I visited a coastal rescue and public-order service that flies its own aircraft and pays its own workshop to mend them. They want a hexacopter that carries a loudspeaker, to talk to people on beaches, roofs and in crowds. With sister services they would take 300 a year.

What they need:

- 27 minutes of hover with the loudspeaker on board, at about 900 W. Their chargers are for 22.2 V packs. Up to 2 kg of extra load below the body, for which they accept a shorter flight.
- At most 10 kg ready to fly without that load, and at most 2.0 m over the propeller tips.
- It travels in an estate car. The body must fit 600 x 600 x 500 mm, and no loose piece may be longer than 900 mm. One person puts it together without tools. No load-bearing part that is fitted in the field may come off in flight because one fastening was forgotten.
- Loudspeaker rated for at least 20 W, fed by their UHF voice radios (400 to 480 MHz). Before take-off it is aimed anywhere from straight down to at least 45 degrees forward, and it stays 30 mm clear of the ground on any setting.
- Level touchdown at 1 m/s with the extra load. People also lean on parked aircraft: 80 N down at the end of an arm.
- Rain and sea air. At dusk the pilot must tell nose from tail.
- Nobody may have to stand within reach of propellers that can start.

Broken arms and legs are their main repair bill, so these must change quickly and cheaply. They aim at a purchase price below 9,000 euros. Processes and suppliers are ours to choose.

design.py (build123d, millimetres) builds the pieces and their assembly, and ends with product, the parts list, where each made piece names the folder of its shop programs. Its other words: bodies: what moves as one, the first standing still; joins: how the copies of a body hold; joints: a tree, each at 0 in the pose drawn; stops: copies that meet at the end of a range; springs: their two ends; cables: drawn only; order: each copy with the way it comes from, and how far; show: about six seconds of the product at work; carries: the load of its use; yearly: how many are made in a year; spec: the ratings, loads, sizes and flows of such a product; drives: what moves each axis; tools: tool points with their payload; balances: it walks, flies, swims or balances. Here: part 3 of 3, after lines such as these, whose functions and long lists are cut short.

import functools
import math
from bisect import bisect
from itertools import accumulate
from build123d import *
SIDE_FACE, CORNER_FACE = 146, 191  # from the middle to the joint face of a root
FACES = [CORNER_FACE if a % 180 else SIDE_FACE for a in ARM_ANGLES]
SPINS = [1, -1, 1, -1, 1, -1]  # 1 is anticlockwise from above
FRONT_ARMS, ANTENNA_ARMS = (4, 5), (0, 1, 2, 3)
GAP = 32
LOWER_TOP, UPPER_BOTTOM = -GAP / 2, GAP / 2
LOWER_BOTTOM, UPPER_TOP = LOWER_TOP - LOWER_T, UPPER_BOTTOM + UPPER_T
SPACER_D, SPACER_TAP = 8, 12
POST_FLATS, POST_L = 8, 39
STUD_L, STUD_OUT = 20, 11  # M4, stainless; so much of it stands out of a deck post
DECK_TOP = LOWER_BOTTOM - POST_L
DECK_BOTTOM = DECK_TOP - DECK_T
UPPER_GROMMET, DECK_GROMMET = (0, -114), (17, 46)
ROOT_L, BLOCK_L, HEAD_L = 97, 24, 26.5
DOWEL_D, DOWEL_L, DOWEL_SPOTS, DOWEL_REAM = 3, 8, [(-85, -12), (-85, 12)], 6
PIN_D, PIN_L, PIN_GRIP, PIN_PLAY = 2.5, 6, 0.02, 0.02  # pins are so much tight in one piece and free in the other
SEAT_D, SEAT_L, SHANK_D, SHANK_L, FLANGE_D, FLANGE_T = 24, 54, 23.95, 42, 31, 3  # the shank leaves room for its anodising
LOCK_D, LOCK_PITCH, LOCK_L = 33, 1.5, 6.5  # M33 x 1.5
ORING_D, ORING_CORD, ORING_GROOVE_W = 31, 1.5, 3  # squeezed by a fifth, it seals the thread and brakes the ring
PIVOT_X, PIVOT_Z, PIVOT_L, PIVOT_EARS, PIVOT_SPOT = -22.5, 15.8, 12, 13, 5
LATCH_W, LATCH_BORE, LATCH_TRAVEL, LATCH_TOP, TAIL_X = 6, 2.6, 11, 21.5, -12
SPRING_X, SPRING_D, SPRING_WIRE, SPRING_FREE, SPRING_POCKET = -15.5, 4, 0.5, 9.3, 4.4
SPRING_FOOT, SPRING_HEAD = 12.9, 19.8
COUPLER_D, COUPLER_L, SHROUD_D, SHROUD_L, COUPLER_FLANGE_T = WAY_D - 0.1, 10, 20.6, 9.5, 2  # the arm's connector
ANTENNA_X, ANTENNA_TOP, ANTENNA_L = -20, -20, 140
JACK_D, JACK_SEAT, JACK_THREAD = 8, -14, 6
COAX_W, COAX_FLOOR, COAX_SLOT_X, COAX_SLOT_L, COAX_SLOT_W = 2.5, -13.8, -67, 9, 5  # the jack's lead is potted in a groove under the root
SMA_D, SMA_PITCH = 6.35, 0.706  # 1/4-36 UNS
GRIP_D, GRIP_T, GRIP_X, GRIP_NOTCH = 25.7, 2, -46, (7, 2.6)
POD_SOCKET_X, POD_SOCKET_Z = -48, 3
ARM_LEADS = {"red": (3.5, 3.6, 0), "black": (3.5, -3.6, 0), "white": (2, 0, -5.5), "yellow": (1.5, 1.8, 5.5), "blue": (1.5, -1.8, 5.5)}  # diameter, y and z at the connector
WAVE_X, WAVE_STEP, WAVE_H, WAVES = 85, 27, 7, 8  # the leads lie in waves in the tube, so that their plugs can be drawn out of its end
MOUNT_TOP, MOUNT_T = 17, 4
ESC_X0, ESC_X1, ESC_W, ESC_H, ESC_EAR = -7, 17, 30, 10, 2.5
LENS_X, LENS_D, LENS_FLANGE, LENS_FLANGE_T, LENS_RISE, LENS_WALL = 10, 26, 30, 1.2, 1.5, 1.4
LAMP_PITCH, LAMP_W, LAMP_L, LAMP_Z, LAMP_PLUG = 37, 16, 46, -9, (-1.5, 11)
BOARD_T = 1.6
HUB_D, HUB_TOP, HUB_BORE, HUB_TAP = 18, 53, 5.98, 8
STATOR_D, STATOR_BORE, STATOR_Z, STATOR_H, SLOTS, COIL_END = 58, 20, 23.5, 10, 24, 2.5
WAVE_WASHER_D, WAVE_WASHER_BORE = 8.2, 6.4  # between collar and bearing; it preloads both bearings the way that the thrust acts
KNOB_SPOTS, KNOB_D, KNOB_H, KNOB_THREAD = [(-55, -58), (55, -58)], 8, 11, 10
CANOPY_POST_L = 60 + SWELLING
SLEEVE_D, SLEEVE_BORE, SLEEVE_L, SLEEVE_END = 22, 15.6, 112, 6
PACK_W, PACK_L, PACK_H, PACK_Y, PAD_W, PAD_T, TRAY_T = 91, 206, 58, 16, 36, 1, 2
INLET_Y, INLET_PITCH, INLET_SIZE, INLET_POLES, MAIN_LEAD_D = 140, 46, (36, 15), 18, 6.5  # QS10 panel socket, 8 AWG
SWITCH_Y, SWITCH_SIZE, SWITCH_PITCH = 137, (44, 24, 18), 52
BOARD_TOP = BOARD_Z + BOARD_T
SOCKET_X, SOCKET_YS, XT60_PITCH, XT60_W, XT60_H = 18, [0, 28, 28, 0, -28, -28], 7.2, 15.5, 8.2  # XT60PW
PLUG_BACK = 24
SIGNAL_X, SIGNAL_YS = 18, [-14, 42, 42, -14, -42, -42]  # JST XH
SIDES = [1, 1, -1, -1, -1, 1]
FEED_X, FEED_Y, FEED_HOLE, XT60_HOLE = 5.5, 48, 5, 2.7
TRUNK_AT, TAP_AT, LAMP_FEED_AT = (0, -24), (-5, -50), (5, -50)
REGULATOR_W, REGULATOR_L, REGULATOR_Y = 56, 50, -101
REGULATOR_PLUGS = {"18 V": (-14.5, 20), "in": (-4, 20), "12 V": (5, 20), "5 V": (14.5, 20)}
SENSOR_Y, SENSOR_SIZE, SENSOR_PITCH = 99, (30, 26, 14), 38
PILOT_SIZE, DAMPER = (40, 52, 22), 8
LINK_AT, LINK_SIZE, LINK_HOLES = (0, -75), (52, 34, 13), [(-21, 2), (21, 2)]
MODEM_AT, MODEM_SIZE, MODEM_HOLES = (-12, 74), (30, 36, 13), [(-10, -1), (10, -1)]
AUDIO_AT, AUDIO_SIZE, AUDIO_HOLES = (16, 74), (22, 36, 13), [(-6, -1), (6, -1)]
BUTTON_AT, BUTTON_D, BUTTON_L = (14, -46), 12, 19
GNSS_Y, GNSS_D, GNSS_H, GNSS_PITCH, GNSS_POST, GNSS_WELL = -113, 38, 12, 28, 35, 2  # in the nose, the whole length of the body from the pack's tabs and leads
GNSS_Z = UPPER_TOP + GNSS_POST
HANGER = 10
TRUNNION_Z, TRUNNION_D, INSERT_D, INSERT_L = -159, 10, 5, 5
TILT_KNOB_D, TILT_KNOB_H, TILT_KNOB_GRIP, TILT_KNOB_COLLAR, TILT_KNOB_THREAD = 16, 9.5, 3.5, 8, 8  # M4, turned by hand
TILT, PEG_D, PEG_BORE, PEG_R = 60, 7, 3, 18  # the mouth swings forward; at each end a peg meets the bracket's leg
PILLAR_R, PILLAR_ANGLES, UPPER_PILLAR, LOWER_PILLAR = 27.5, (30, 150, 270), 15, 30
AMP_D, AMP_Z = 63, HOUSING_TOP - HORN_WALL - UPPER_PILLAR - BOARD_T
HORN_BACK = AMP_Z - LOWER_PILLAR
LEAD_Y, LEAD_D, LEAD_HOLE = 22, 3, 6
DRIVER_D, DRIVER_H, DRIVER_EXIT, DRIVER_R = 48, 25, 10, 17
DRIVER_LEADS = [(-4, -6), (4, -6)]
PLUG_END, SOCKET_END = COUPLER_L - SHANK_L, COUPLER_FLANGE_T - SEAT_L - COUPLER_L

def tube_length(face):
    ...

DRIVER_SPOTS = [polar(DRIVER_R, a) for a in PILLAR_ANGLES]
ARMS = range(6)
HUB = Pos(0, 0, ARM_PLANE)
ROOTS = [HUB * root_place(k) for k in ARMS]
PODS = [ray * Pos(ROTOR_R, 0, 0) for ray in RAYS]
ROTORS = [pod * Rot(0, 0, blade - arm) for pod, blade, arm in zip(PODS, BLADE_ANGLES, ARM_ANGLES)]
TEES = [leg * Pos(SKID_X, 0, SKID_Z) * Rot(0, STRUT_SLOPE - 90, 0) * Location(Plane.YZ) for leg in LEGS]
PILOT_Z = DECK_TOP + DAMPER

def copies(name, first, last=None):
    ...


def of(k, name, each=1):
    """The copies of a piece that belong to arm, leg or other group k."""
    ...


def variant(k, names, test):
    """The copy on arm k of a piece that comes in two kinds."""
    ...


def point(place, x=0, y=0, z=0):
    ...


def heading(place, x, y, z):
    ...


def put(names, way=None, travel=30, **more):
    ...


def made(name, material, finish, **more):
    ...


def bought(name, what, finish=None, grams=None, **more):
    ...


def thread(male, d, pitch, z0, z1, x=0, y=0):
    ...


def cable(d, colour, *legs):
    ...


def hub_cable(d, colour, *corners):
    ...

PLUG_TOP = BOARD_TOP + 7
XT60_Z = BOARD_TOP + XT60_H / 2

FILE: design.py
def arm_cables(k):
    """From the power board to the root's socket, from the arm's plug along the tube to the pod, and from the controller to the motor."""
    side, arm, leads = SIDES[k], f"arm {k + 1}", []
    hub, root, pod = (functools.partial(point, place) for place in (HUB, ROOTS[k], PODS[k]))
    socket_back, plug_back, notch_z = POD_SOCKET_X - 2, POD_SOCKET_X + PLUG_BACK, POD_SOCKET_Z - XT60_H / 2 - GRIP_NOTCH[1] / 2

    def lead(colour, in_frame, in_pod):
        d, y, z = ARM_LEADS[colour]
        waves = [root(WAVE_X + j * WAVE_STEP, y, z / 2 + WAVE_H * (-1) ** j) for j in range(WAVES)]
        leads.append(cable(d, colour, ("frame", in_frame + [root(SOCKET_END - 14, y, z), root(SOCKET_END, y, z)])))
        leads.append(cable(d, colour, (arm, [root(PLUG_END, y, z), root(WAVE_X - WAVE_STEP, y, z), *waves, *in_pod])))

    for s, colour in ((1, "red"), (-1, "black")):
        y, (d, v, _) = SOCKET_YS[k] + s * side * XT60_PITCH / 2, ARM_LEADS[colour]
        start = [hub(side * (SOCKET_X + PLUG_BACK), y, XT60_Z)]
        if SOCKET_YS[k]:
            start += [hub(side * (60 + abs(SOCKET_YS[k]) - abs(y)), y, XT60_Z), root(-108, v, -3)]
        else:
            start += [root(-ROOT_L, v, XT60_Z)]
        lead(colour, start, [pod(socket_back - 30, v, POD_SOCKET_Z), pod(socket_back, v, POD_SOCKET_Z)])
        leads.append(cable(d, colour, (arm, [pod(plug_back, v, POD_SOCKET_Z), pod(plug_back + 4, v, POD_SOCKET_Z), pod(ESC_X0 - 4, v, 5.5), pod(ESC_X0, v, 5.5)])))

    def past_grip(y):
        return [pod(socket_back - 20, y, notch_z), pod(plug_back + 4, y, notch_z)]

    def to_lamp(s):
        """A loop in the pod lets the cover be lowered and the lamp unplugged."""
        mouth, z = LENS_X + LAMP_PLUG[0] + 6, LAMP_Z + BOARD_T + 2.5
        return past_grip(2.2 * s) + [pod(-s, 11 + s, notch_z), pod(26 + s, 11 + s, notch_z), pod(26 + s, -LAMP_PLUG[1] - s, z), pod(mouth, -LAMP_PLUG[1] - s, z)]

    for colour, pin, z, in_pod in (("white", 2.5, 6, past_grip(0) + [pod(ESC_X0 - 4, 0, 5.5), pod(ESC_X0, 0, 5.5)]), ("yellow", -3.75, 9.8, to_lamp(1)), ("blue", -1.25, 8, to_lamp(-1))):
        x = side * (SIGNAL_X + pin)
        lead(colour, [hub(x, SIGNAL_YS[k], PLUG_TOP), hub(x, SIGNAL_YS[k], z), root(-104, ARM_LEADS[colour][1], z)], in_pod)
    for y in (-3.5, 0, 3.5):
        leads.append(cable(2.4, "black", (arm, [pod(25.3, y, STATOR_Z - 2), pod(25.3, y, 8), pod(ESC_X1, y, 8)])))
    return leads


def antenna_lead(k, *corners):
    root, z = functools.partial(point, ROOTS[k]), COAX_FLOOR - 0.9
    start = [root(ANTENNA_X - JACK_D / 2, 0, z), root(COAX_SLOT_X + 4, 0, z), root(COAX_SLOT_X - 4, 0, -10.5), root(-102, 0, -10.5)]
    return cable(1.5, "brown", ("frame", start + [point(HUB, *c) for c in corners]))


def body_cables():
    lead_z, pack_end, radio_top = BOARD_TOP + MAIN_LEAD_D / 2, PACK_Y + PACK_L / 2, DECK_TOP + LINK_SIZE[2]
    pilot_z, pilot_end, button_top = PILOT_Z + 16, PILOT_SIZE[1] / 2, DECK_BOTTOM + BUTTON_L
    switch_front, link_back, audio_front = SWITCH_Y - SWITCH_SIZE[1] / 2, LINK_AT[1] + LINK_SIZE[1] / 2, AUDIO_AT[1] - AUDIO_SIZE[1] / 2
    plugs = {rail: (x, y + REGULATOR_Y) for rail, (x, y) in REGULATOR_PLUGS.items()}
    leads = []
    for s, colour in ((1, "red"), (-1, "black")):
        pole, x = s * INLET_POLES / 2, s * FEED_X
        leads += [hub_cable(MAIN_LEAD_D, colour, *corners) for corners in (
            [(pole, pack_end, 71), (pole, INLET_Y, 71), (pole, INLET_Y, UPPER_TOP + 32)],
            [(pole, INLET_Y, UPPER_TOP - 8), (pole, INLET_Y, LOWER_TOP + SWITCH_SIZE[2])],
            [(x, switch_front, lead_z), (x, SENSOR_Y + SENSOR_SIZE[1] / 2, lead_z)],
            [(x, SENSOR_Y - SENSOR_SIZE[1] / 2, lead_z), (x, FEED_Y, lead_z)])]

    def pair(colour, *corners):
        return [hub_cable(1.6, core, *((x + dx, y, z) for x, y, z in corners)) for dx, core in ((-0.9, colour), (0.9, "black"))]

    def arch(start, end):
        return (*start, PLUG_TOP), (*start, 10), (*end, 10)

    def in_hub(*corners):
        return [point(HUB, *c) for c in corners]

    return leads + [
        *pair("red", *arch(TAP_AT, plugs["in"]), (*plugs["in"], PLUG_TOP)),
        *pair("yellow", *arch(plugs["12 V"], LAMP_FEED_AT), (*LAMP_FEED_AT, PLUG_TOP)),
        *pair("orange", *arch(plugs["5 V"], (16.5, -64)), (16.5, -64, pilot_z), (12, -40, pilot_z), (12, -pilot_end, pilot_z)),
        *pair("orange", (-19, switch_front, -2), (-19, 100, -2), (-16.5, 64, -2), (-16.5, 64, pilot_z), (-12, 40, pilot_z), (-12, pilot_end, pilot_z)),
        hub_cable(2.6, "brown", *arch(plugs["18 V"], (-18.5, -66)), (-18.5, -66, -38), (-25, -42, -40), (-25, 18, -40), (-25, 36, -53), (7, 36, -53), (7, audio_front, -53)),
        hub_cable(3, "grey", *arch(TRUNK_AT, (-16, -63.8)), (-16, -63.8, pilot_z + 2), (-8, -40, pilot_z + 2), (-8, -pilot_end, pilot_z + 2)),
        hub_cable(2, "grey", (13, SENSOR_Y - SENSOR_SIZE[1] / 2, -6), (16.5, 64.5, -6), (16.5, 64.5, pilot_z), (12, 40, pilot_z), (12, pilot_end, pilot_z)),
        hub_cable(2.6, "black", (*UPPER_GROMMET, GNSS_Z), (*UPPER_GROMMET, 4), (22, -96, 4), (21, -65, 4), (21, -65, pilot_z + 3), (16, -40, pilot_z + 3), (16, -pilot_end, pilot_z + 3)),
        *pair("grey", (0, link_back, -50), (0, -48, -50), (0, -37, -42), (0, -pilot_end, -42)),
        *pair("grey", (-6, MODEM_AT[1] - MODEM_SIZE[1] / 2, -50), (-6, 47, -50), (-6, 36, -42), (-6, pilot_end, -42)),
        # the enable loop of the drive switch runs through the arming button and the control receiver
        *pair("red", (8, link_back - 6, radio_top), (8, link_back - 6, -36), (12, -47, -36), (12, -47, button_top)),
        hub_cable(2, "red", (16.5, -45, button_top), (16.5, -45, -35), (25, -30, -35), (25, 46, -35), (20.5, 64.5, -35), (20.5, 64.5, -2), (19, 100, -2), (19, switch_front, -2)),
        antenna_lead(0, (44, -60, -11.5), (18.5, -68.5, -11.5), (18.5, -68.5, radio_top)),
        antenna_lead(3, (-44, -60, -11.5), (-20.3, -68.3, -11.5), (-20.3, -68.3, radio_top)),
        antenna_lead(2, (-20, 68, -10.5), (-20, 68, radio_top)),
        antenna_lead(1, (19.5, 68, -10.5), (19.5, 68, radio_top)),
        # the horn's lead hangs in a loop for the tilt, and goes straight down through its grommet to the amplifier's plug
        cable(LEAD_D, "black", ("frame", in_hub((DECK_GROMMET[0], audio_front, -48), (*DECK_GROMMET, -48), (*DECK_GROMMET, -72))),
              ("horn", in_hub((17, 62, -96), (17, 62, -118), (0, 42, -118), (0, 42, -80), (0, LEAD_Y, -80), (0, LEAD_Y, AMP_Z + BOARD_T + 7)))),
        *(cable(1.8, colour, ("horn", in_hub((*spot, AMP_Z), (*spot, HORN_BACK + DRIVER_H)))) for spot, colour in zip(DRIVER_LEADS, ("red", "black"))),
    ]


def tube_of(k):
    return variant(k, ("Side tube", "Corner tube"), lambda j: FACES[j] == CORNER_FACE)


def lens_of(k):
    return variant(k, ("Green lens", "Red lens"), lambda j: j in FRONT_ARMS)


def lamp_of(k):
    return variant(k, ("Green lamp board", "Red lamp board"), lambda j: j in FRONT_ARMS)


def propeller_of(k):
    return variant(k, ("Propeller CW", "Propeller CCW"), lambda j: SPINS[j] > 0)


ABOVE, BELOW = (0, 0, 1), (0, 0, -1)
PULLED = SHANK_L + SHROUD_L + 5
# the ring leaves its thread after five turns and is slid up the tube; that way is counted in turns too
UNLOCKED = 360 * math.ceil(PULLED / LOCK_PITCH)
bodies, joins, joints, stops, springs, drives, arm_steps, fit_plugs = {"frame": []}, [], [], [], [], [], [], []

for k in ARMS:
    n, place, pod = k + 1, ROOTS[k], PODS[k]
    out, back, across = heading(place, 1, 0, 0), heading(place, -1, 0, 0), heading(place, 0, 1, 0)
    outer, inner, pins, dowels = (of(k, name, 2) for name in ("Bearing outer ring", "Bearing inner ring", "Tube pin", "Root dowel"))
    jacks = [f"Antenna jack-{ANTENNA_ARMS.index(k) + 1}"] if k in ANTENNA_ARMS else []
    bodies[f"latch {n}"] = [f"Latch-{n}"]
    bodies[f"arm {n}"] = [tube_of(k), lens_of(k), lamp_of(k), *outer, *pins] + [copy for name, each in (
        ("Knuckle", 1), ("Arm plug", 1), ("Cable grip", 1), ("Pod socket", 1), ("Controller plug", 1), ("Motor mount", 1), ("Clamp cap", 1), ("Clamp screw", 4), ("Motor screw", 4),
        ("Speed controller", 1), ("Controller screw", 2), ("Pod cover", 1), ("Cover screw", 2), ("Lamp screw", 2), ("Motor base", 1), ("Stator core", 1), ("Stator winding", 1))
        for copy in of(k, name, each)]
    bodies[f"ring {n}"] = [f"Lock ring-{n}"]
    bodies[f"rotor {n}"] = [propeller_of(k), *inner, *of(k, "Propeller screw", 2)] + [f"{name}-{n}" for name in (
        "Motor shaft", "Wave washer", "Shaft shim", "Shaft clip", "Motor bell", "Magnet ring", "Grub screw", "Propeller cap")]
    joins += [*([pin, f"Arm root-{n}", "press"] for pin in (f"Latch pin-{n}", f"Key pin-{n}", *dowels)), [pins[0], f"Knuckle-{n}", "press"], [pins[1], f"Motor mount-{n}", "press"],
              [f"Knuckle-{n}", tube_of(k), "glue"], [f"Motor mount-{n}", tube_of(k), "clamp"], [f"Clamp cap-{n}", tube_of(k), "clamp"],
              [f"Cable grip-{n}", tube_of(k), "press"], [f"Pod socket-{n}", f"Cable grip-{n}", "press"], [f"Controller plug-{n}", f"Pod socket-{n}", "press"], [lens_of(k), f"Pod cover-{n}", "glue"],
              [f"Stator core-{n}", f"Motor base-{n}", "glue"], [f"Magnet ring-{n}", f"Motor bell-{n}", "glue"],
              [f"Motor shaft-{n}", f"Motor bell-{n}", "press"], [f"Power socket-{n}", "Power board-1", "solder"], [f"Power plug-{n}", f"Power socket-{n}", "press"],
              *([ring_name, f"Motor base-{n}", "press"] for ring_name in outer)]
    # each half of an arm's connector is bonded in on a keyed gauge, so that any arm fits any root
    joins += [[f"Arm plug-{n}", f"Knuckle-{n}", "glue"], *([part, f"Arm root-{n}", "glue"] for part in (f"Arm socket-{n}", *jacks))]
    joins += [[ring_name, f"Motor shaft-{n}", "press"] for ring_name in inner]
    joints += [
        {"name": f"latch {n}", "type": "hinge", "on": "frame", "moves": f"latch {n}", "at": point(place, PIVOT_X, 0, PIVOT_Z), "axis": across, "range": [0, LATCH_TRAVEL]},
        {"name": f"arm {n}", "type": "slide", "on": "frame", "moves": f"arm {n}", "at": point(place, -SHANK_L / 2), "axis": out, "range": [0, PULLED], "comes_out": True,
         "after": {f"ring {n}": UNLOCKED, f"latch {n}": LATCH_TRAVEL}, "holds_by": [f"Lock ring-{n}", f"Knuckle-{n}"]},
        {"name": f"ring {n}", "type": "screw", "on": "frame", "moves": f"ring {n}", "at": point(place), "axis": out, "pitch": LOCK_PITCH, "range": [0, UNLOCKED], "comes_out": True,
         "holds_by": [f"Ring seal-{n}", f"Lock ring-{n}"]},
        {"name": f"rotor {n}", "type": "hinge", "on": f"arm {n}", "moves": f"rotor {n}", "at": point(pod, 0, 0, HUB_TOP), "axis": [0, 0, SPINS[k]]}]
    stops += [{"joint": f"latch {n}", "at": angle, "between": [f"Latch-{n}", f"Arm root-{n}"]} for angle in (0, LATCH_TRAVEL)]
    stops += [{"joint": f"arm {n}", "at": 0, "between": [f"Knuckle-{n}", f"Arm root-{n}"]}, {"joint": f"ring {n}", "at": 0, "between": [f"Lock ring-{n}", f"Knuckle-{n}"]}]
    springs.append({"copy": f"Latch spring-{n}", "from": ["frame", point(place, SPRING_X, 0, SPRING_FOOT)], "to": [f"latch {n}", point(place, SPRING_X, 0, SPRING_HEAD)]})
    drives.append({"joint": f"rotor {n}", "by": [f"Stator winding-{n}", f"Magnet ring-{n}"], "rated": 0.55, "peak": 0.9, "speed": 4200 * 6, "brake": False})
    arm_steps += [
        {"group": f"rotor {n}", "steps": [put(f"Motor bell-{n}"), put(f"Motor shaft-{n}", BELOW), put(f"Grub screw-{n}", heading(ROTORS[k], 0, 1, 0), 10), put(f"Magnet ring-{n}", BELOW),
                                          put(f"Wave washer-{n}", BELOW)]},
        # a tube through the base's open bore backs the upper inner ring as the shaft goes in; the lower bearing follows, by a sleeve on both its rings,
        # with the base's flange in a collet and an anvil on the shaft's tip, so that no ball carries a pressing force
        {"group": f"motor {n}", "steps": [
            put(f"Motor base-{n}"), put([outer[1], inner[1]], ABOVE, 10), put([f"Stator core-{n}", f"Stator winding-{n}"], ABOVE, 20),
            put(f"@rotor {n}", ABOVE), put([outer[0], inner[0]], BELOW, 10), put(f"Shaft shim-{n}", BELOW, 10), put(f"Shaft clip-{n}", back, 12)]},
        {"group": f"pod {n}", "steps": [put(f"Pod cover-{n}"), put(lens_of(k), ABOVE, 40), put(lamp_of(k), ABOVE), put(of(k, "Lamp screw", 2), ABOVE)]},
        {"group": f"mount {n}", "steps": [put(f"Motor mount-{n}"), put(pins[1], ABOVE, 10)]},
        {"group": f"grip {n}", "steps": [put(f"Pod socket-{n}"), put(f"Cable grip-{n}", out, 25), put(f"Controller plug-{n}", out, 15)]},
        {"group": f"arm {n}", "steps": [
            put(f"Knuckle-{n}"), put(tube_of(k), out, 50), put(pins[0], BELOW, 10), put(f"Lock ring-{n}", out, tube_length(FACES[k]) + 20), put(f"Arm plug-{n}", back, 15),
            put(f"@grip {n}", out, 40), put(f"@mount {n}", ABOVE), put(f"Clamp cap-{n}", BELOW), put(of(k, "Clamp screw", 4), BELOW),
            put(f"@motor {n}", ABOVE), put(of(k, "Motor screw", 4), BELOW), put(f"Speed controller-{n}", BELOW), put(of(k, "Controller screw", 2), BELOW),
            put(f"@pod {n}", BELOW, 40), put(of(k, "Cover screw", 2), BELOW, 40)]},
        {"group": f"root {n}", "steps": [
            put(f"Arm root-{n}"), put(f"Arm socket-{n}", out, 70), put([f"Key pin-{n}", *dowels, *jacks], BELOW, 15), put(f"Ring seal-{n}", in_place="opened"),
            put(f"@arm {n}", out, PULLED), put(f"Latch spring-{n}", ABOVE, 15), put(f"Latch-{n}", ABOVE, 15), put(f"Latch pin-{n}", across)]}]
    # the plug hangs on the leads of the root's socket, and is pushed home through the hatch
    fit_plugs.append(put(f"Power plug-{n}", path=[[8 * SIDES[k], 0, 0], [0, 0, 10], [-16 * SIDES[k], 0, 0], [0, 0, 90]]))

bodies["horn"] = [f"{name}-1" for name in ("Horn bell", "Horn housing", "Horn gasket", "Throat tube", "Reflector", "Horn driver", "Amplifier board", "Lead grommet")] + [
    copy for name, count in (("Boss screw", 3), ("Driver screw", 3), ("Lower standoff", 3), ("Upper standoff", 3), ("Housing screw", 6), ("Sealing washer", 3),
                             ("Trunnion insert", 2), ("Trunnion washer", 2), ("Trunnion spring washer", 2), ("Trunnion knob", 2)) for copy in copies(name, 1, count)]
joints.append({"name": "horn tilt", "type": "hinge", "on": "frame", "moves": "horn", "at": point(HUB, 0, 0, TRUNNION_Z), "axis": [-1, 0, 0], "range": [0, TILT],
               "holds_by": ["Trunnion washer-1", "Horn bracket-1"]})
stops += [{"joint": "horn tilt", "at": angle, "between": ["Horn bell-1", "Horn bracket-1"]} for angle in (0, TILT)]

tee_steps = []
for k in range(4):
    halves, way = of(k, "Tee half", 2), heading(TEES[k], 0, 0, 1)
    joins += [[half, part, "clamp"] for half in halves for part in (f"Strut-{k + 1}", f"Skid-{k // 2 + 1}")] + [[f"Skid sleeve-{k + 1}", f"Skid-{k // 2 + 1}", "press"]]
    tee_steps += [put(halves[0], way, 15)] + [put(f"Skid-{k // 2 + 1}", heading(TEES[k], 0, 0, -1), 20)] * (k % 2 == 0)
    tee_steps += [put(halves[1], heading(TEES[k], 0, 0, -1), 15), put(f"Tee screw-{2 * k + 1}", way, 15), put(f"Tee screw-{2 * k + 2}", heading(TEES[k], 0, 0, -1), 15)]
for n in (1, 2):
    # the straps pass under the upper plate, and press the battery on the pads of its tray
    joins += [[f"Battery pad-{n}", "Battery tray-1", "glue"], [f"Battery strap-{n}", "Battery-1", "tie"]]
joins += [["Battery plug-1", "Battery socket-1", "press"]] + [[f"Trunnion insert-{n}", "Horn bell-1", "press"] for n in (1, 2)]
joins += [[insert_name, f"Belly cover-{k + 1}", "press"] for k in range(2) for insert_name in of(k, "Belly insert", 2)]

ALLOY, BLACK, WHITE, CASE = "aluminium 6061-T6", "#1b1b1d anodised", "white plastic", "#1c1c1e plastic"
LOCK_THREAD = {"d": LOCK_D, "pitch": LOCK_PITCH, "from": [-LOCK_L, 0, 0], "to": [0, 0, 0]}
DOWEL = "hardened stainless dowel pin ISO 8734"
STATOR_KIT = "frameless brushless outrunner stator 58 x 10, 24 slots, 300 rpm/V, 22.2 V 600 W"
product = {
    "name": "Hexacopter with horn loudspeaker",
    "yearly": 300,
    "pieces": {
        **made("Lower plate", ALLOY, BLACK), **made("Upper plate", ALLOY, BLACK), **made("Deck", ALLOY, BLACK),
        **made("Spacer", ALLOY, BLACK, threads=[thread(False, 4, 0.7, 0, SPACER_TAP), thread(False, 4, 0.7, GAP, GAP - SPACER_TAP)]),
        **made("Deck post", ALLOY, BLACK, threads=[thread(False, 4, 0.7, 0, SPACER_TAP), thread(False, 4, 0.7, POST_L, POST_L - SPACER_TAP)]),
        **made("Canopy post", ALLOY, BLACK, threads=[thread(False, 4, 0.7, 0, SPACER_TAP), thread(False, 4, 0.7, CANOPY_POST_L, CANOPY_POST_L - SPACER_TAP)]),
        **made("Thumb screw", "stainless steel 303", "blackened steel", threads=[thread(True, 4, 0.7, -2, -KNOB_THREAD)]),
        **made("Canopy", "ASA", "#15161a plastic"), **made("Belly cover", "PC-ABS", CASE),
        **made("Arm root", ALLOY, BLACK, threads=[{"male": True, **LOCK_THREAD}]), **made("Lock ring", ALLOY, BLACK, threads=[{"male": False, **LOCK_THREAD}]),
        **made("Knuckle", ALLOY, BLACK), **made("Latch", "aluminium 7075-T6", BLACK), **made("Latch spring", "stainless steel 304", "stainless steel"),
        **made("Motor mount", ALLOY, BLACK), **made("Clamp cap", "aluminium 6063-T6", BLACK), **made("Pod cover", "PA6-GF30", CASE),
        **made("Green lens", "PC", "#7fe0a0 plastic", folder="lens"), **made("Red lens", "PC", "#e0362e plastic", folder="lens"),
        **made("Green lamp board", "FR4", WHITE), **made("Red lamp board", "FR4", WHITE),
        **made("Motor base", ALLOY, BLACK), **made("Motor bell", ALLOY, BLACK), **made("Motor shaft", "stainless steel 420", "stainless steel"),
        **made("Propeller cap", ALLOY, BLACK),
        **made("Leg beam", ALLOY, BLACK), **made("Strut", "aluminium 7075-T6", BLACK), **made("Tee half", "PA6-GF30", CASE), **made("Skid sleeve", "rubber EPDM", "black rubber"),
        **made("Battery pad", "rubber EPDM", "black rubber"), **made("Battery tray", "ABS", CASE), **made("Cable grip", "silicone", "black rubber"),
        **made("Power board", "FR4", "#1d6b3c plastic"), **made("Regulator board", "FR4", "#1d6b3c plastic"),
        **made("Horn bracket", "aluminium 5052-H32", BLACK), **made("Horn bell", "ABS", WHITE), **made("Horn housing", "ABS", WHITE),
        **made("Throat tube", "ABS", WHITE), **made("Reflector", "ABS", WHITE), **made("Horn gasket", "silicone", "#e4e4e4 plastic"),
        **made("Amplifier board", "FR4", "#1d6b3c plastic"),

        **bought("Side tube", f"roll-wrapped carbon tube 28 x 25, cut to {tube_length(SIDE_FACE)} and drilled", CASE, 84, material="carbon fibre"),
        **bought("Corner tube", f"roll-wrapped carbon tube 28 x 25, cut to {tube_length(CORNER_FACE)} and drilled", CASE, 75, material="carbon fibre"),
        **bought("Skid", "roll-wrapped carbon tube 16 x 14, 500 long", CASE, 37, material="carbon fibre"),
        **bought("Propeller CCW", "carbon propeller 22 x 6.6, anticlockwise", CASE, 45, material="carbon fibre"),
        **bought("Propeller CW", "carbon propeller 22 x 6.6, clockwise", CASE, 45, material="carbon fibre"),
        **bought("Stator core", STATOR_KIT, "steel", 62), **bought("Stator winding", STATOR_KIT, "copper", 42),
        **bought("Magnet ring", "frameless brushless outrunner rotor 66 x 18, 28 neodymium magnets", "blackened steel", 66),
        **bought("Bearing outer ring", "BEARING 696"), **bought("Bearing inner ring", "BEARING 696"),
        **bought("Shaft shim", "stainless shim ring 6 x 9 x 0.3", "stainless steel", material="stainless steel 304"),
        **bought("Shaft clip", "DIN6799 5", flexible=True), **bought("Ring seal", f"ORING {ORING_D}x{ORING_CORD}", "black rubber", material="rubber EPDM"),
        **bought("Wave washer", f"crest-to-crest wave washer {WAVE_WASHER_BORE} x {WAVE_WASHER_D}, three turns of 3.5 waves in wire 0.9 x 0.15, 1.2 high when free, 13 N at 0.7",
                 "stainless steel", material="stainless spring steel 301"),
        **{name: {"bought": f"{DOWEL} {d} m6 x {length}", "finish": "stainless steel", "material": "stainless steel 420"} for name, d, length in (
            ("Latch pin", PIN_D, PIVOT_L), ("Tube pin", PIN_D, PIN_L), ("Key pin", DOWEL_D, DOWEL_L), ("Root dowel", DOWEL_D, DOWEL_L))},
        **bought("Arm socket", "blind-mate connector 18 mm, socket, 2 x 40 A and 4 floating signal contacts", CASE, 8),
        **bought("Arm plug", "blind-mate connector 18 mm, plug, 2 x 40 A and 4 floating signal contacts", CASE, 7),
        **bought("Speed controller", "sensorless brushless speed controller, 22.2 V 40 A, field-oriented with its phase current limited to 28 A, potted, stops on signal loss", CASE, 26),
        **bought("Antenna", "whip antenna with SMA plug", CASE, 10, threads=[thread(False, SMA_D, SMA_PITCH, 0, -JACK_THREAD)]),
        **bought("Antenna jack", "right-angle SMA antenna jack with pigtail and MMCX plug", "brass", 4, threads=[thread(True, SMA_D, SMA_PITCH, 0, 0.5 - JACK_THREAD)]),
        **bought("Battery", "lithium-polymer battery 6S 22.2 V 22 Ah 25C with protection and thermistor", "#2b3550 plastic", 2460),
        **bought("Battery strap", "hook-and-loop strap 20 x 450", "black fabric", 9, material="fabric", flexible=True),
        **bought("Battery socket", "QS10 panel connector, 180 A", CASE, 30), **bought("Battery plug", "QS10-S anti-spark plug, 180 A", CASE, 28),
        **bought("Drive switch", "solid-state battery switch module, 200 A, off unless its enable loop is closed, with pre-charge and a fused 5 V 3 A supply ahead of the switch", CASE, 48),
        **bought("Pod socket", "XT60 cable connector, 45 A", "yellow plastic", 3.5), **bought("Controller plug", "XT60 plug, 45 A", "yellow plastic", 3.5),
        **bought("Power socket", "XT60PW board connector, 45 A", "yellow plastic", 4), **bought("Power plug", "XT60 plug, 45 A", "yellow plastic", 3.5),
        **bought("Current sensor", "Hall current and voltage sensor module, 200 A", CASE, 28),
        **bought("Flight controller", "flight controller, 5 V 2.5 W, with two supply inputs, gyroscopes, accelerometers and barometer", "#33353a plastic", 68),
        **bought("Control receiver", "2.4 GHz diversity control receiver with a fail-safe switch output, 5 V 1 W", CASE, 30), **bought("Telemetry modem", "915 MHz telemetry radio modem, 5 V 1 W", CASE, 22),
        **bought("Satellite receiver", "GNSS receiver with compass, 5 V 0.5 W", CASE, 24), **bought("Audio receiver", "UHF audio receiver 400 to 480 MHz, 18 V 1 W", CASE, 24),
        **bought("Horn driver", "neodymium compression driver, 8 ohm 25 W", "blackened steel", 170, threads=[thread(False, 3, 0.5, 0, 8, x, y) for x, y in DRIVER_SPOTS]),
        **bought("Arming button", "sealed latching push button 12 mm, 24 V 1 A", "red plastic", 6, threads=[thread(True, BUTTON_D, 0.75, 0, 10)]),
        **bought("Button nut", "panel nut M12 x 0.75", "steel", 1, threads=[thread(False, BUTTON_D, 0.75, 0, 2.5)]),
        **bought("Damper", "rubber mount M3 8 x 8, male and female", "black rubber", 1.5, threads=[thread(True, 3, 0.5, 0, -6), thread(False, 3, 0.5, DAMPER, DAMPER - 4)]),
        **bought("Horn mount", "rubber mount M3 10 x 10, male and female", "black rubber", 2.5, threads=[thread(True, 3, 0.5, 0, -6), thread(False, 3, 0.5, HANGER, HANGER - 4)]),
        **bought("Grommet", "rubber grommet 11 x 14 x 3", "black rubber", material="rubber EPDM"),
        **bought("Lead grommet", "rubber grommet 3 x 6 x 2", "black rubber", material="rubber EPDM"), **bought("Sealing washer", "NYLON M3"),
        **bought("Board post", "nylon spacer 3.2 x 6 x 5", WHITE, material="PA6"),
        **bought("Lower standoff", "hexagon standoff M3 x 30, female ends", "aluminium", material=ALLOY, threads=[thread(False, 3, 0.5, 0, 8), thread(False, 3, 0.5, LOWER_PILLAR, LOWER_PILLAR - 8)]),
        **bought("Upper standoff", "hexagon standoff M3 x 15, male and female", "aluminium", material=ALLOY, threads=[thread(True, 3, 0.5, 0, -6), thread(False, 3, 0.5, UPPER_PILLAR, UPPER_PILLAR - 8)]),
        **bought("Receiver post", "hexagon standoff M3 x 35, male and female", "aluminium", material=ALLOY, threads=[thread(True, 3, 0.5, 0, -6), thread(False, 3, 0.5, GNSS_POST, GNSS_POST - 8)]),
        # blackened A2 stainless, for sea air; screws in metal without a lock nut are set with threadlocker, which no join names
        **{name: {"bought": size, "finish": "blackened steel", "material": "stainless steel 304"} for name, size in {
            "Spacer screw": "ISO7380 M4x10", "Deck screw": "ISO4762 M4x12", "Post stud": f"ROD M4x{STUD_L}", "Belly screw": "ISO7380 M3x8", "Root screw": "ISO7380 M3x8", "Upper root screw": "ISO10642 M3x8",
            "Clamp screw": "ISO4762 M3x14", "Motor screw": "ISO10642 M3x8", "Controller screw": "ISO4762 M3x6", "Cover screw": "ISO4762 M3x6", "Lamp screw": "TAPPING 2.2x6.5", "Grub screw": "ISO4026 M3x6",
            "Propeller screw": "ISO7380 M3x14", "Leg bolt": "ISO7380 M4x25", "Leg nut": "ISO10511 M4", "Tee screw": "TAPPING 2.9x9.5",
            "Sensor screw": "ISO7380 M3x6", "Socket screw": "ISO7380 M3x12", "Socket nut": "ISO10511 M3", "Tray screw": "ISO7380 M3x5",
            "Case screw": "ISO7380 M3x5", "Board screw": "ISO7380 M3x10", "Radio screw": "ISO7380 M3x16", "Boss screw": "TAPPING 2.9x9.5", "Bracket screw": "ISO7380 M3x5",
            "Driver screw": "ISO7380 M3x10", "Housing screw": "ISO7380 M3x8", "Trunnion washer": "ISO7089 M4", "Trunnion spring washer": "DIN137 M4"}.items()},
        **bought("Trunnion knob", f"knurled thumb screw M4 x {TILT_KNOB_THREAD}, head {TILT_KNOB_D}, stainless", "blackened steel", material="stainless steel 303",
                 threads=[thread(True, 4, 0.7, 0, -TILT_KNOB_THREAD)]),
        **bought("Trunnion insert", "INSERT M4x5"), **bought("Belly insert", "INSERT M3x4"),
    },
    "bodies": bodies,
    "joins": joins,
    "joints": joints,
    "stops": stops,
    "springs": springs,
    "drives": drives,
    "tools": [{"on": "Deck-1", "at": point(HUB, 0, 0, DECK_BOTTOM), "payload_kg": 2}],
    "balances": True,
    # 22.2 V, 40 A in hover, 152 A for seconds from a flat pack: battery, 180 A anti-spark plug, 200 A drive switch, current sensor and power board, by 8 AWG.
    # Stop: the drive switch cuts the power board and all six drives when its enable loop opens. The loop runs through the latching arming button and a switch
    # output of the control receiver, past the flight controller. That output starts open and follows the transmitter's guarded stop switch; it holds on link loss.
    # So the drives stay dead while the pack is plugged in, the canopy screwed down and the button pressed, and are made live and dead from outside the rotors.
    # Each motor: its 40 A controller by three phase leads; the controller limits these to 28 A, 0.9 N m, at which a propeller turns 4200 rpm and lifts 35 N.
    # Each controller, 25 A at most: a 14 AWG pair from the power board by an XT60 plug, the arm's 40 A connector and an XT60 plug in the tube's end, and a signal pair.
    # The motors have no brake and no encoder. Six signals reach the power board from the flight controller by one trunk. The frame is tied to neither pole.
    # 5 V, 1.5 A from the drive switch's own fused supply: flight controller, and from its ports satellite receiver, current sensor, control receiver and modem.
    # 5 V reserve from the regulator board, to the flight controller's second input. The regulator board has a 3 A fuse; with all its rails at their limits it draws 2.8 A.
    # 12 V, 0.3 A, fused at 0.5 A, from the regulator board: by the power board and a lamp pair in each arm to the six lamp boards, which so show that the drives are live.
    # 18 V, 1.6 A, fused at 2 A, from the regulator board: audio receiver, on with the audio to the amplifier, and from that a pair to the driver.
    # No lead of the regulator board fits another rail's socket: JST XH of 2 poles for the battery and of 3 for 18 V, PH of 2 poles for 12 V and of 4 for 5 V.
    # Antennas: both side ones to the control receiver, the rear ones to the modem and the audio receiver. The radios are plugged in before the belly is slid on.
    "cables": [lead for k in ARMS for lead in arm_cables(k)] + body_cables(),
    "order": arm_steps + [
        # grommets are squeezed into their holes
        {"group": "housing", "steps": [put("Horn housing-1"), put("Lead grommet-1", in_place="opened")]},
        {"group": "horn", "steps": [
            put("Horn bell-1"), put("Trunnion insert-1", (1, 0, 0), 10), put("Trunnion insert-2", (-1, 0, 0), 10), put("Horn driver-1", ABOVE), put("Throat tube-1", BELOW, 140),
            put(copies("Driver screw", 1, 3), BELOW, 140), put(copies("Lower standoff", 1, 3), ABOVE), put(copies("Housing screw", 1, 3), BELOW, 140), put("Reflector-1", BELOW, 140),
            put(copies("Boss screw", 1, 3), ABOVE, 40), put("Amplifier board-1", ABOVE), put(copies("Upper standoff", 1, 3), ABOVE), put("Horn gasket-1", ABOVE, 55),
            put("@housing", ABOVE, 55), put(copies("Sealing washer", 1, 3), ABOVE), put(copies("Housing screw", 4, 6), ABOVE)]},
        {"group": "gear", "steps": [
            put("Deck-1"), put("Arming button-1", BELOW), put("Button nut-1", ABOVE), put("Grommet-5", in_place="opened"),
            put(copies("Leg beam", 1, 2), BELOW), put(copies("Strut", 1, 2), (1, 0, 0), 40), put(copies("Strut", 3, 4), (-1, 0, 0), 40),
            put(copies("Leg bolt", 1, 8), BELOW), put(copies("Leg nut", 1, 8), ABOVE), *tee_steps,
            put(["Skid sleeve-1", "Skid sleeve-3"], (0, 1, 0), SLEEVE_L), put(["Skid sleeve-2", "Skid sleeve-4"], (0, -1, 0), SLEEVE_L),
            put(copies("Damper", 1, 4), ABOVE), put("Flight controller-1", ABOVE), put(copies("Case screw", 1, 4), ABOVE),
            put(["Control receiver-1", "Telemetry modem-1", "Audio receiver-1"], ABOVE), put(copies("Radio screw", 1, 6), ABOVE)]},
        *({"group": f"belly {k + 1}", "steps": [put(f"Belly cover-{k + 1}"), put(of(k, "Belly insert", 2), BELOW, 10)]} for k in range(2)),
        *({"group": f"post {k + 1}", "steps": [put(f"Deck post-{k + 1}"), put(f"Post stud-{k + 1}", ABOVE)]} for k in range(4)),
        {"group": "power board", "steps": [put("Power board-1"), put(copies("Power socket", 1, 6), ABOVE)]},
        {"group": "upper plate", "steps": [
            put("Upper plate-1"), put("Grommet-6", in_place="opened"), put(copies("Canopy post", 1, 2), ABOVE), put(copies("Spacer screw", 9, 10), BELOW),
            put("Battery socket-1", ABOVE), put(copies("Socket screw", 1, 2), ABOVE), put(copies("Socket nut", 1, 2), BELOW),
            put(copies("Receiver post", 1, 2), ABOVE)]},
        {"group": "tray", "steps": [put("Battery tray-1"), put(copies("Battery pad", 1, 2), ABOVE)]},
        put("Lower plate-1"), put(copies("Grommet", 1, 4), in_place="opened"), *(put(f"@root {k + 1}", ABOVE) for k in ARMS), put(copies("Root screw", 1, 24), BELOW),
        put(copies("Spacer", 1, 6), ABOVE), put(copies("Spacer screw", 7, 8), BELOW), *(put(f"@post {k + 1}", BELOW) for k in range(4)),
        put(copies("Board post", 1, 8), ABOVE), put("@power board", ABOVE, 40),
        put(["Regulator board-1", "Current sensor-1", "Drive switch-1"], ABOVE, 40), put(copies("Board screw", 1, 8) + copies("Sensor screw", 1, 4), ABOVE, 40),
        put("@upper plate", ABOVE), put(copies("Upper root screw", 1, 24) + copies("Spacer screw", 1, 6), ABOVE),
        *fit_plugs, put("Satellite receiver-1", ABOVE), put(copies("Radio screw", 7, 8), ABOVE), put("@gear", BELOW), put(copies("Deck screw", 1, 4), BELOW),
        put("@belly 1", (0, -1, 0), 150), put("@belly 2", (0, 1, 0), 170), put(copies("Belly screw", 1, 4), BELOW),
        put(copies("Horn mount", 1, 4), BELOW), put("Horn bracket-1", BELOW), put(copies("Bracket screw", 1, 4), BELOW),
        put("@horn", BELOW, 90), *(put(f"Trunnion {part}-{n}", (way, 0, 0), 15) for part in ("washer", "spring washer", "knob") for n, way in ((1, 1), (2, -1))),
        put(copies("Antenna", 1, 4), BELOW, 10),
        put([propeller_of(k) for k in ARMS], ABOVE), put(copies("Propeller cap", 1, 6), ABOVE), put(copies("Propeller screw", 1, 12), ABOVE),
        put("@tray", ABOVE, 65), put(copies("Tray screw", 1, 4), ABOVE), put("Battery-1", ABOVE, 65), put(copies("Battery strap", 1, 2), in_place="tied"), put("Battery plug-1", ABOVE),
        put("Canopy-1", ABOVE, 130), put(copies("Thumb screw", 1, 2), ABOVE),
    ],
    "show": [
        {"move": {f"ring {k + 1}": UNLOCKED for k in ARMS}, "seconds": 0.5},
        {"move": {f"latch {k + 1}": LATCH_TRAVEL for k in ARMS}, "seconds": 0.2},
        {"move": {f"arm {k + 1}": PULLED for k in ARMS}, "seconds": 0.6},
        {"move": {f"arm {k + 1}": 0 for k in ARMS}, "seconds": 0.6},
        {"move": {f"latch {k + 1}": 0 for k in ARMS}, "seconds": 0.2},
        {"move": {f"ring {k + 1}": 0 for k in ARMS}, "seconds": 0.5},
        {"move": {"horn tilt": 45}, "seconds": 0.6},
        {"light": True, "seconds": 0.3},
        {"move": {f"rotor {k + 1}": 2160 for k in ARMS}, "seconds": 4, "steady": True},
    ],
    "carries": [{"on": ["Deck-1"], "newtons": 20}],
    "spec": {
        "grams": 8500,
        "volts": 22.2, "watts": 900, "run_hours": 0.45,
        # a touchdown at 1 m/s with the payload, on each pair of struts; full thrust of a rotor; and a hand that leans on a pod until the aircraft tips
        "loads": [{"on": "Leg beam-1", "newtons": 570, "way": [0, 0, -1]}] + [
            {"on": f"Motor mount-{n}", "newtons": newtons, "way": [0, 0, way], "at": point(PODS[n - 1], 0, 0, MOUNT_TOP)} for n, newtons, way in ((1, 35, 1), (2, 35, 1), (2, 80, -1))],
    },
}
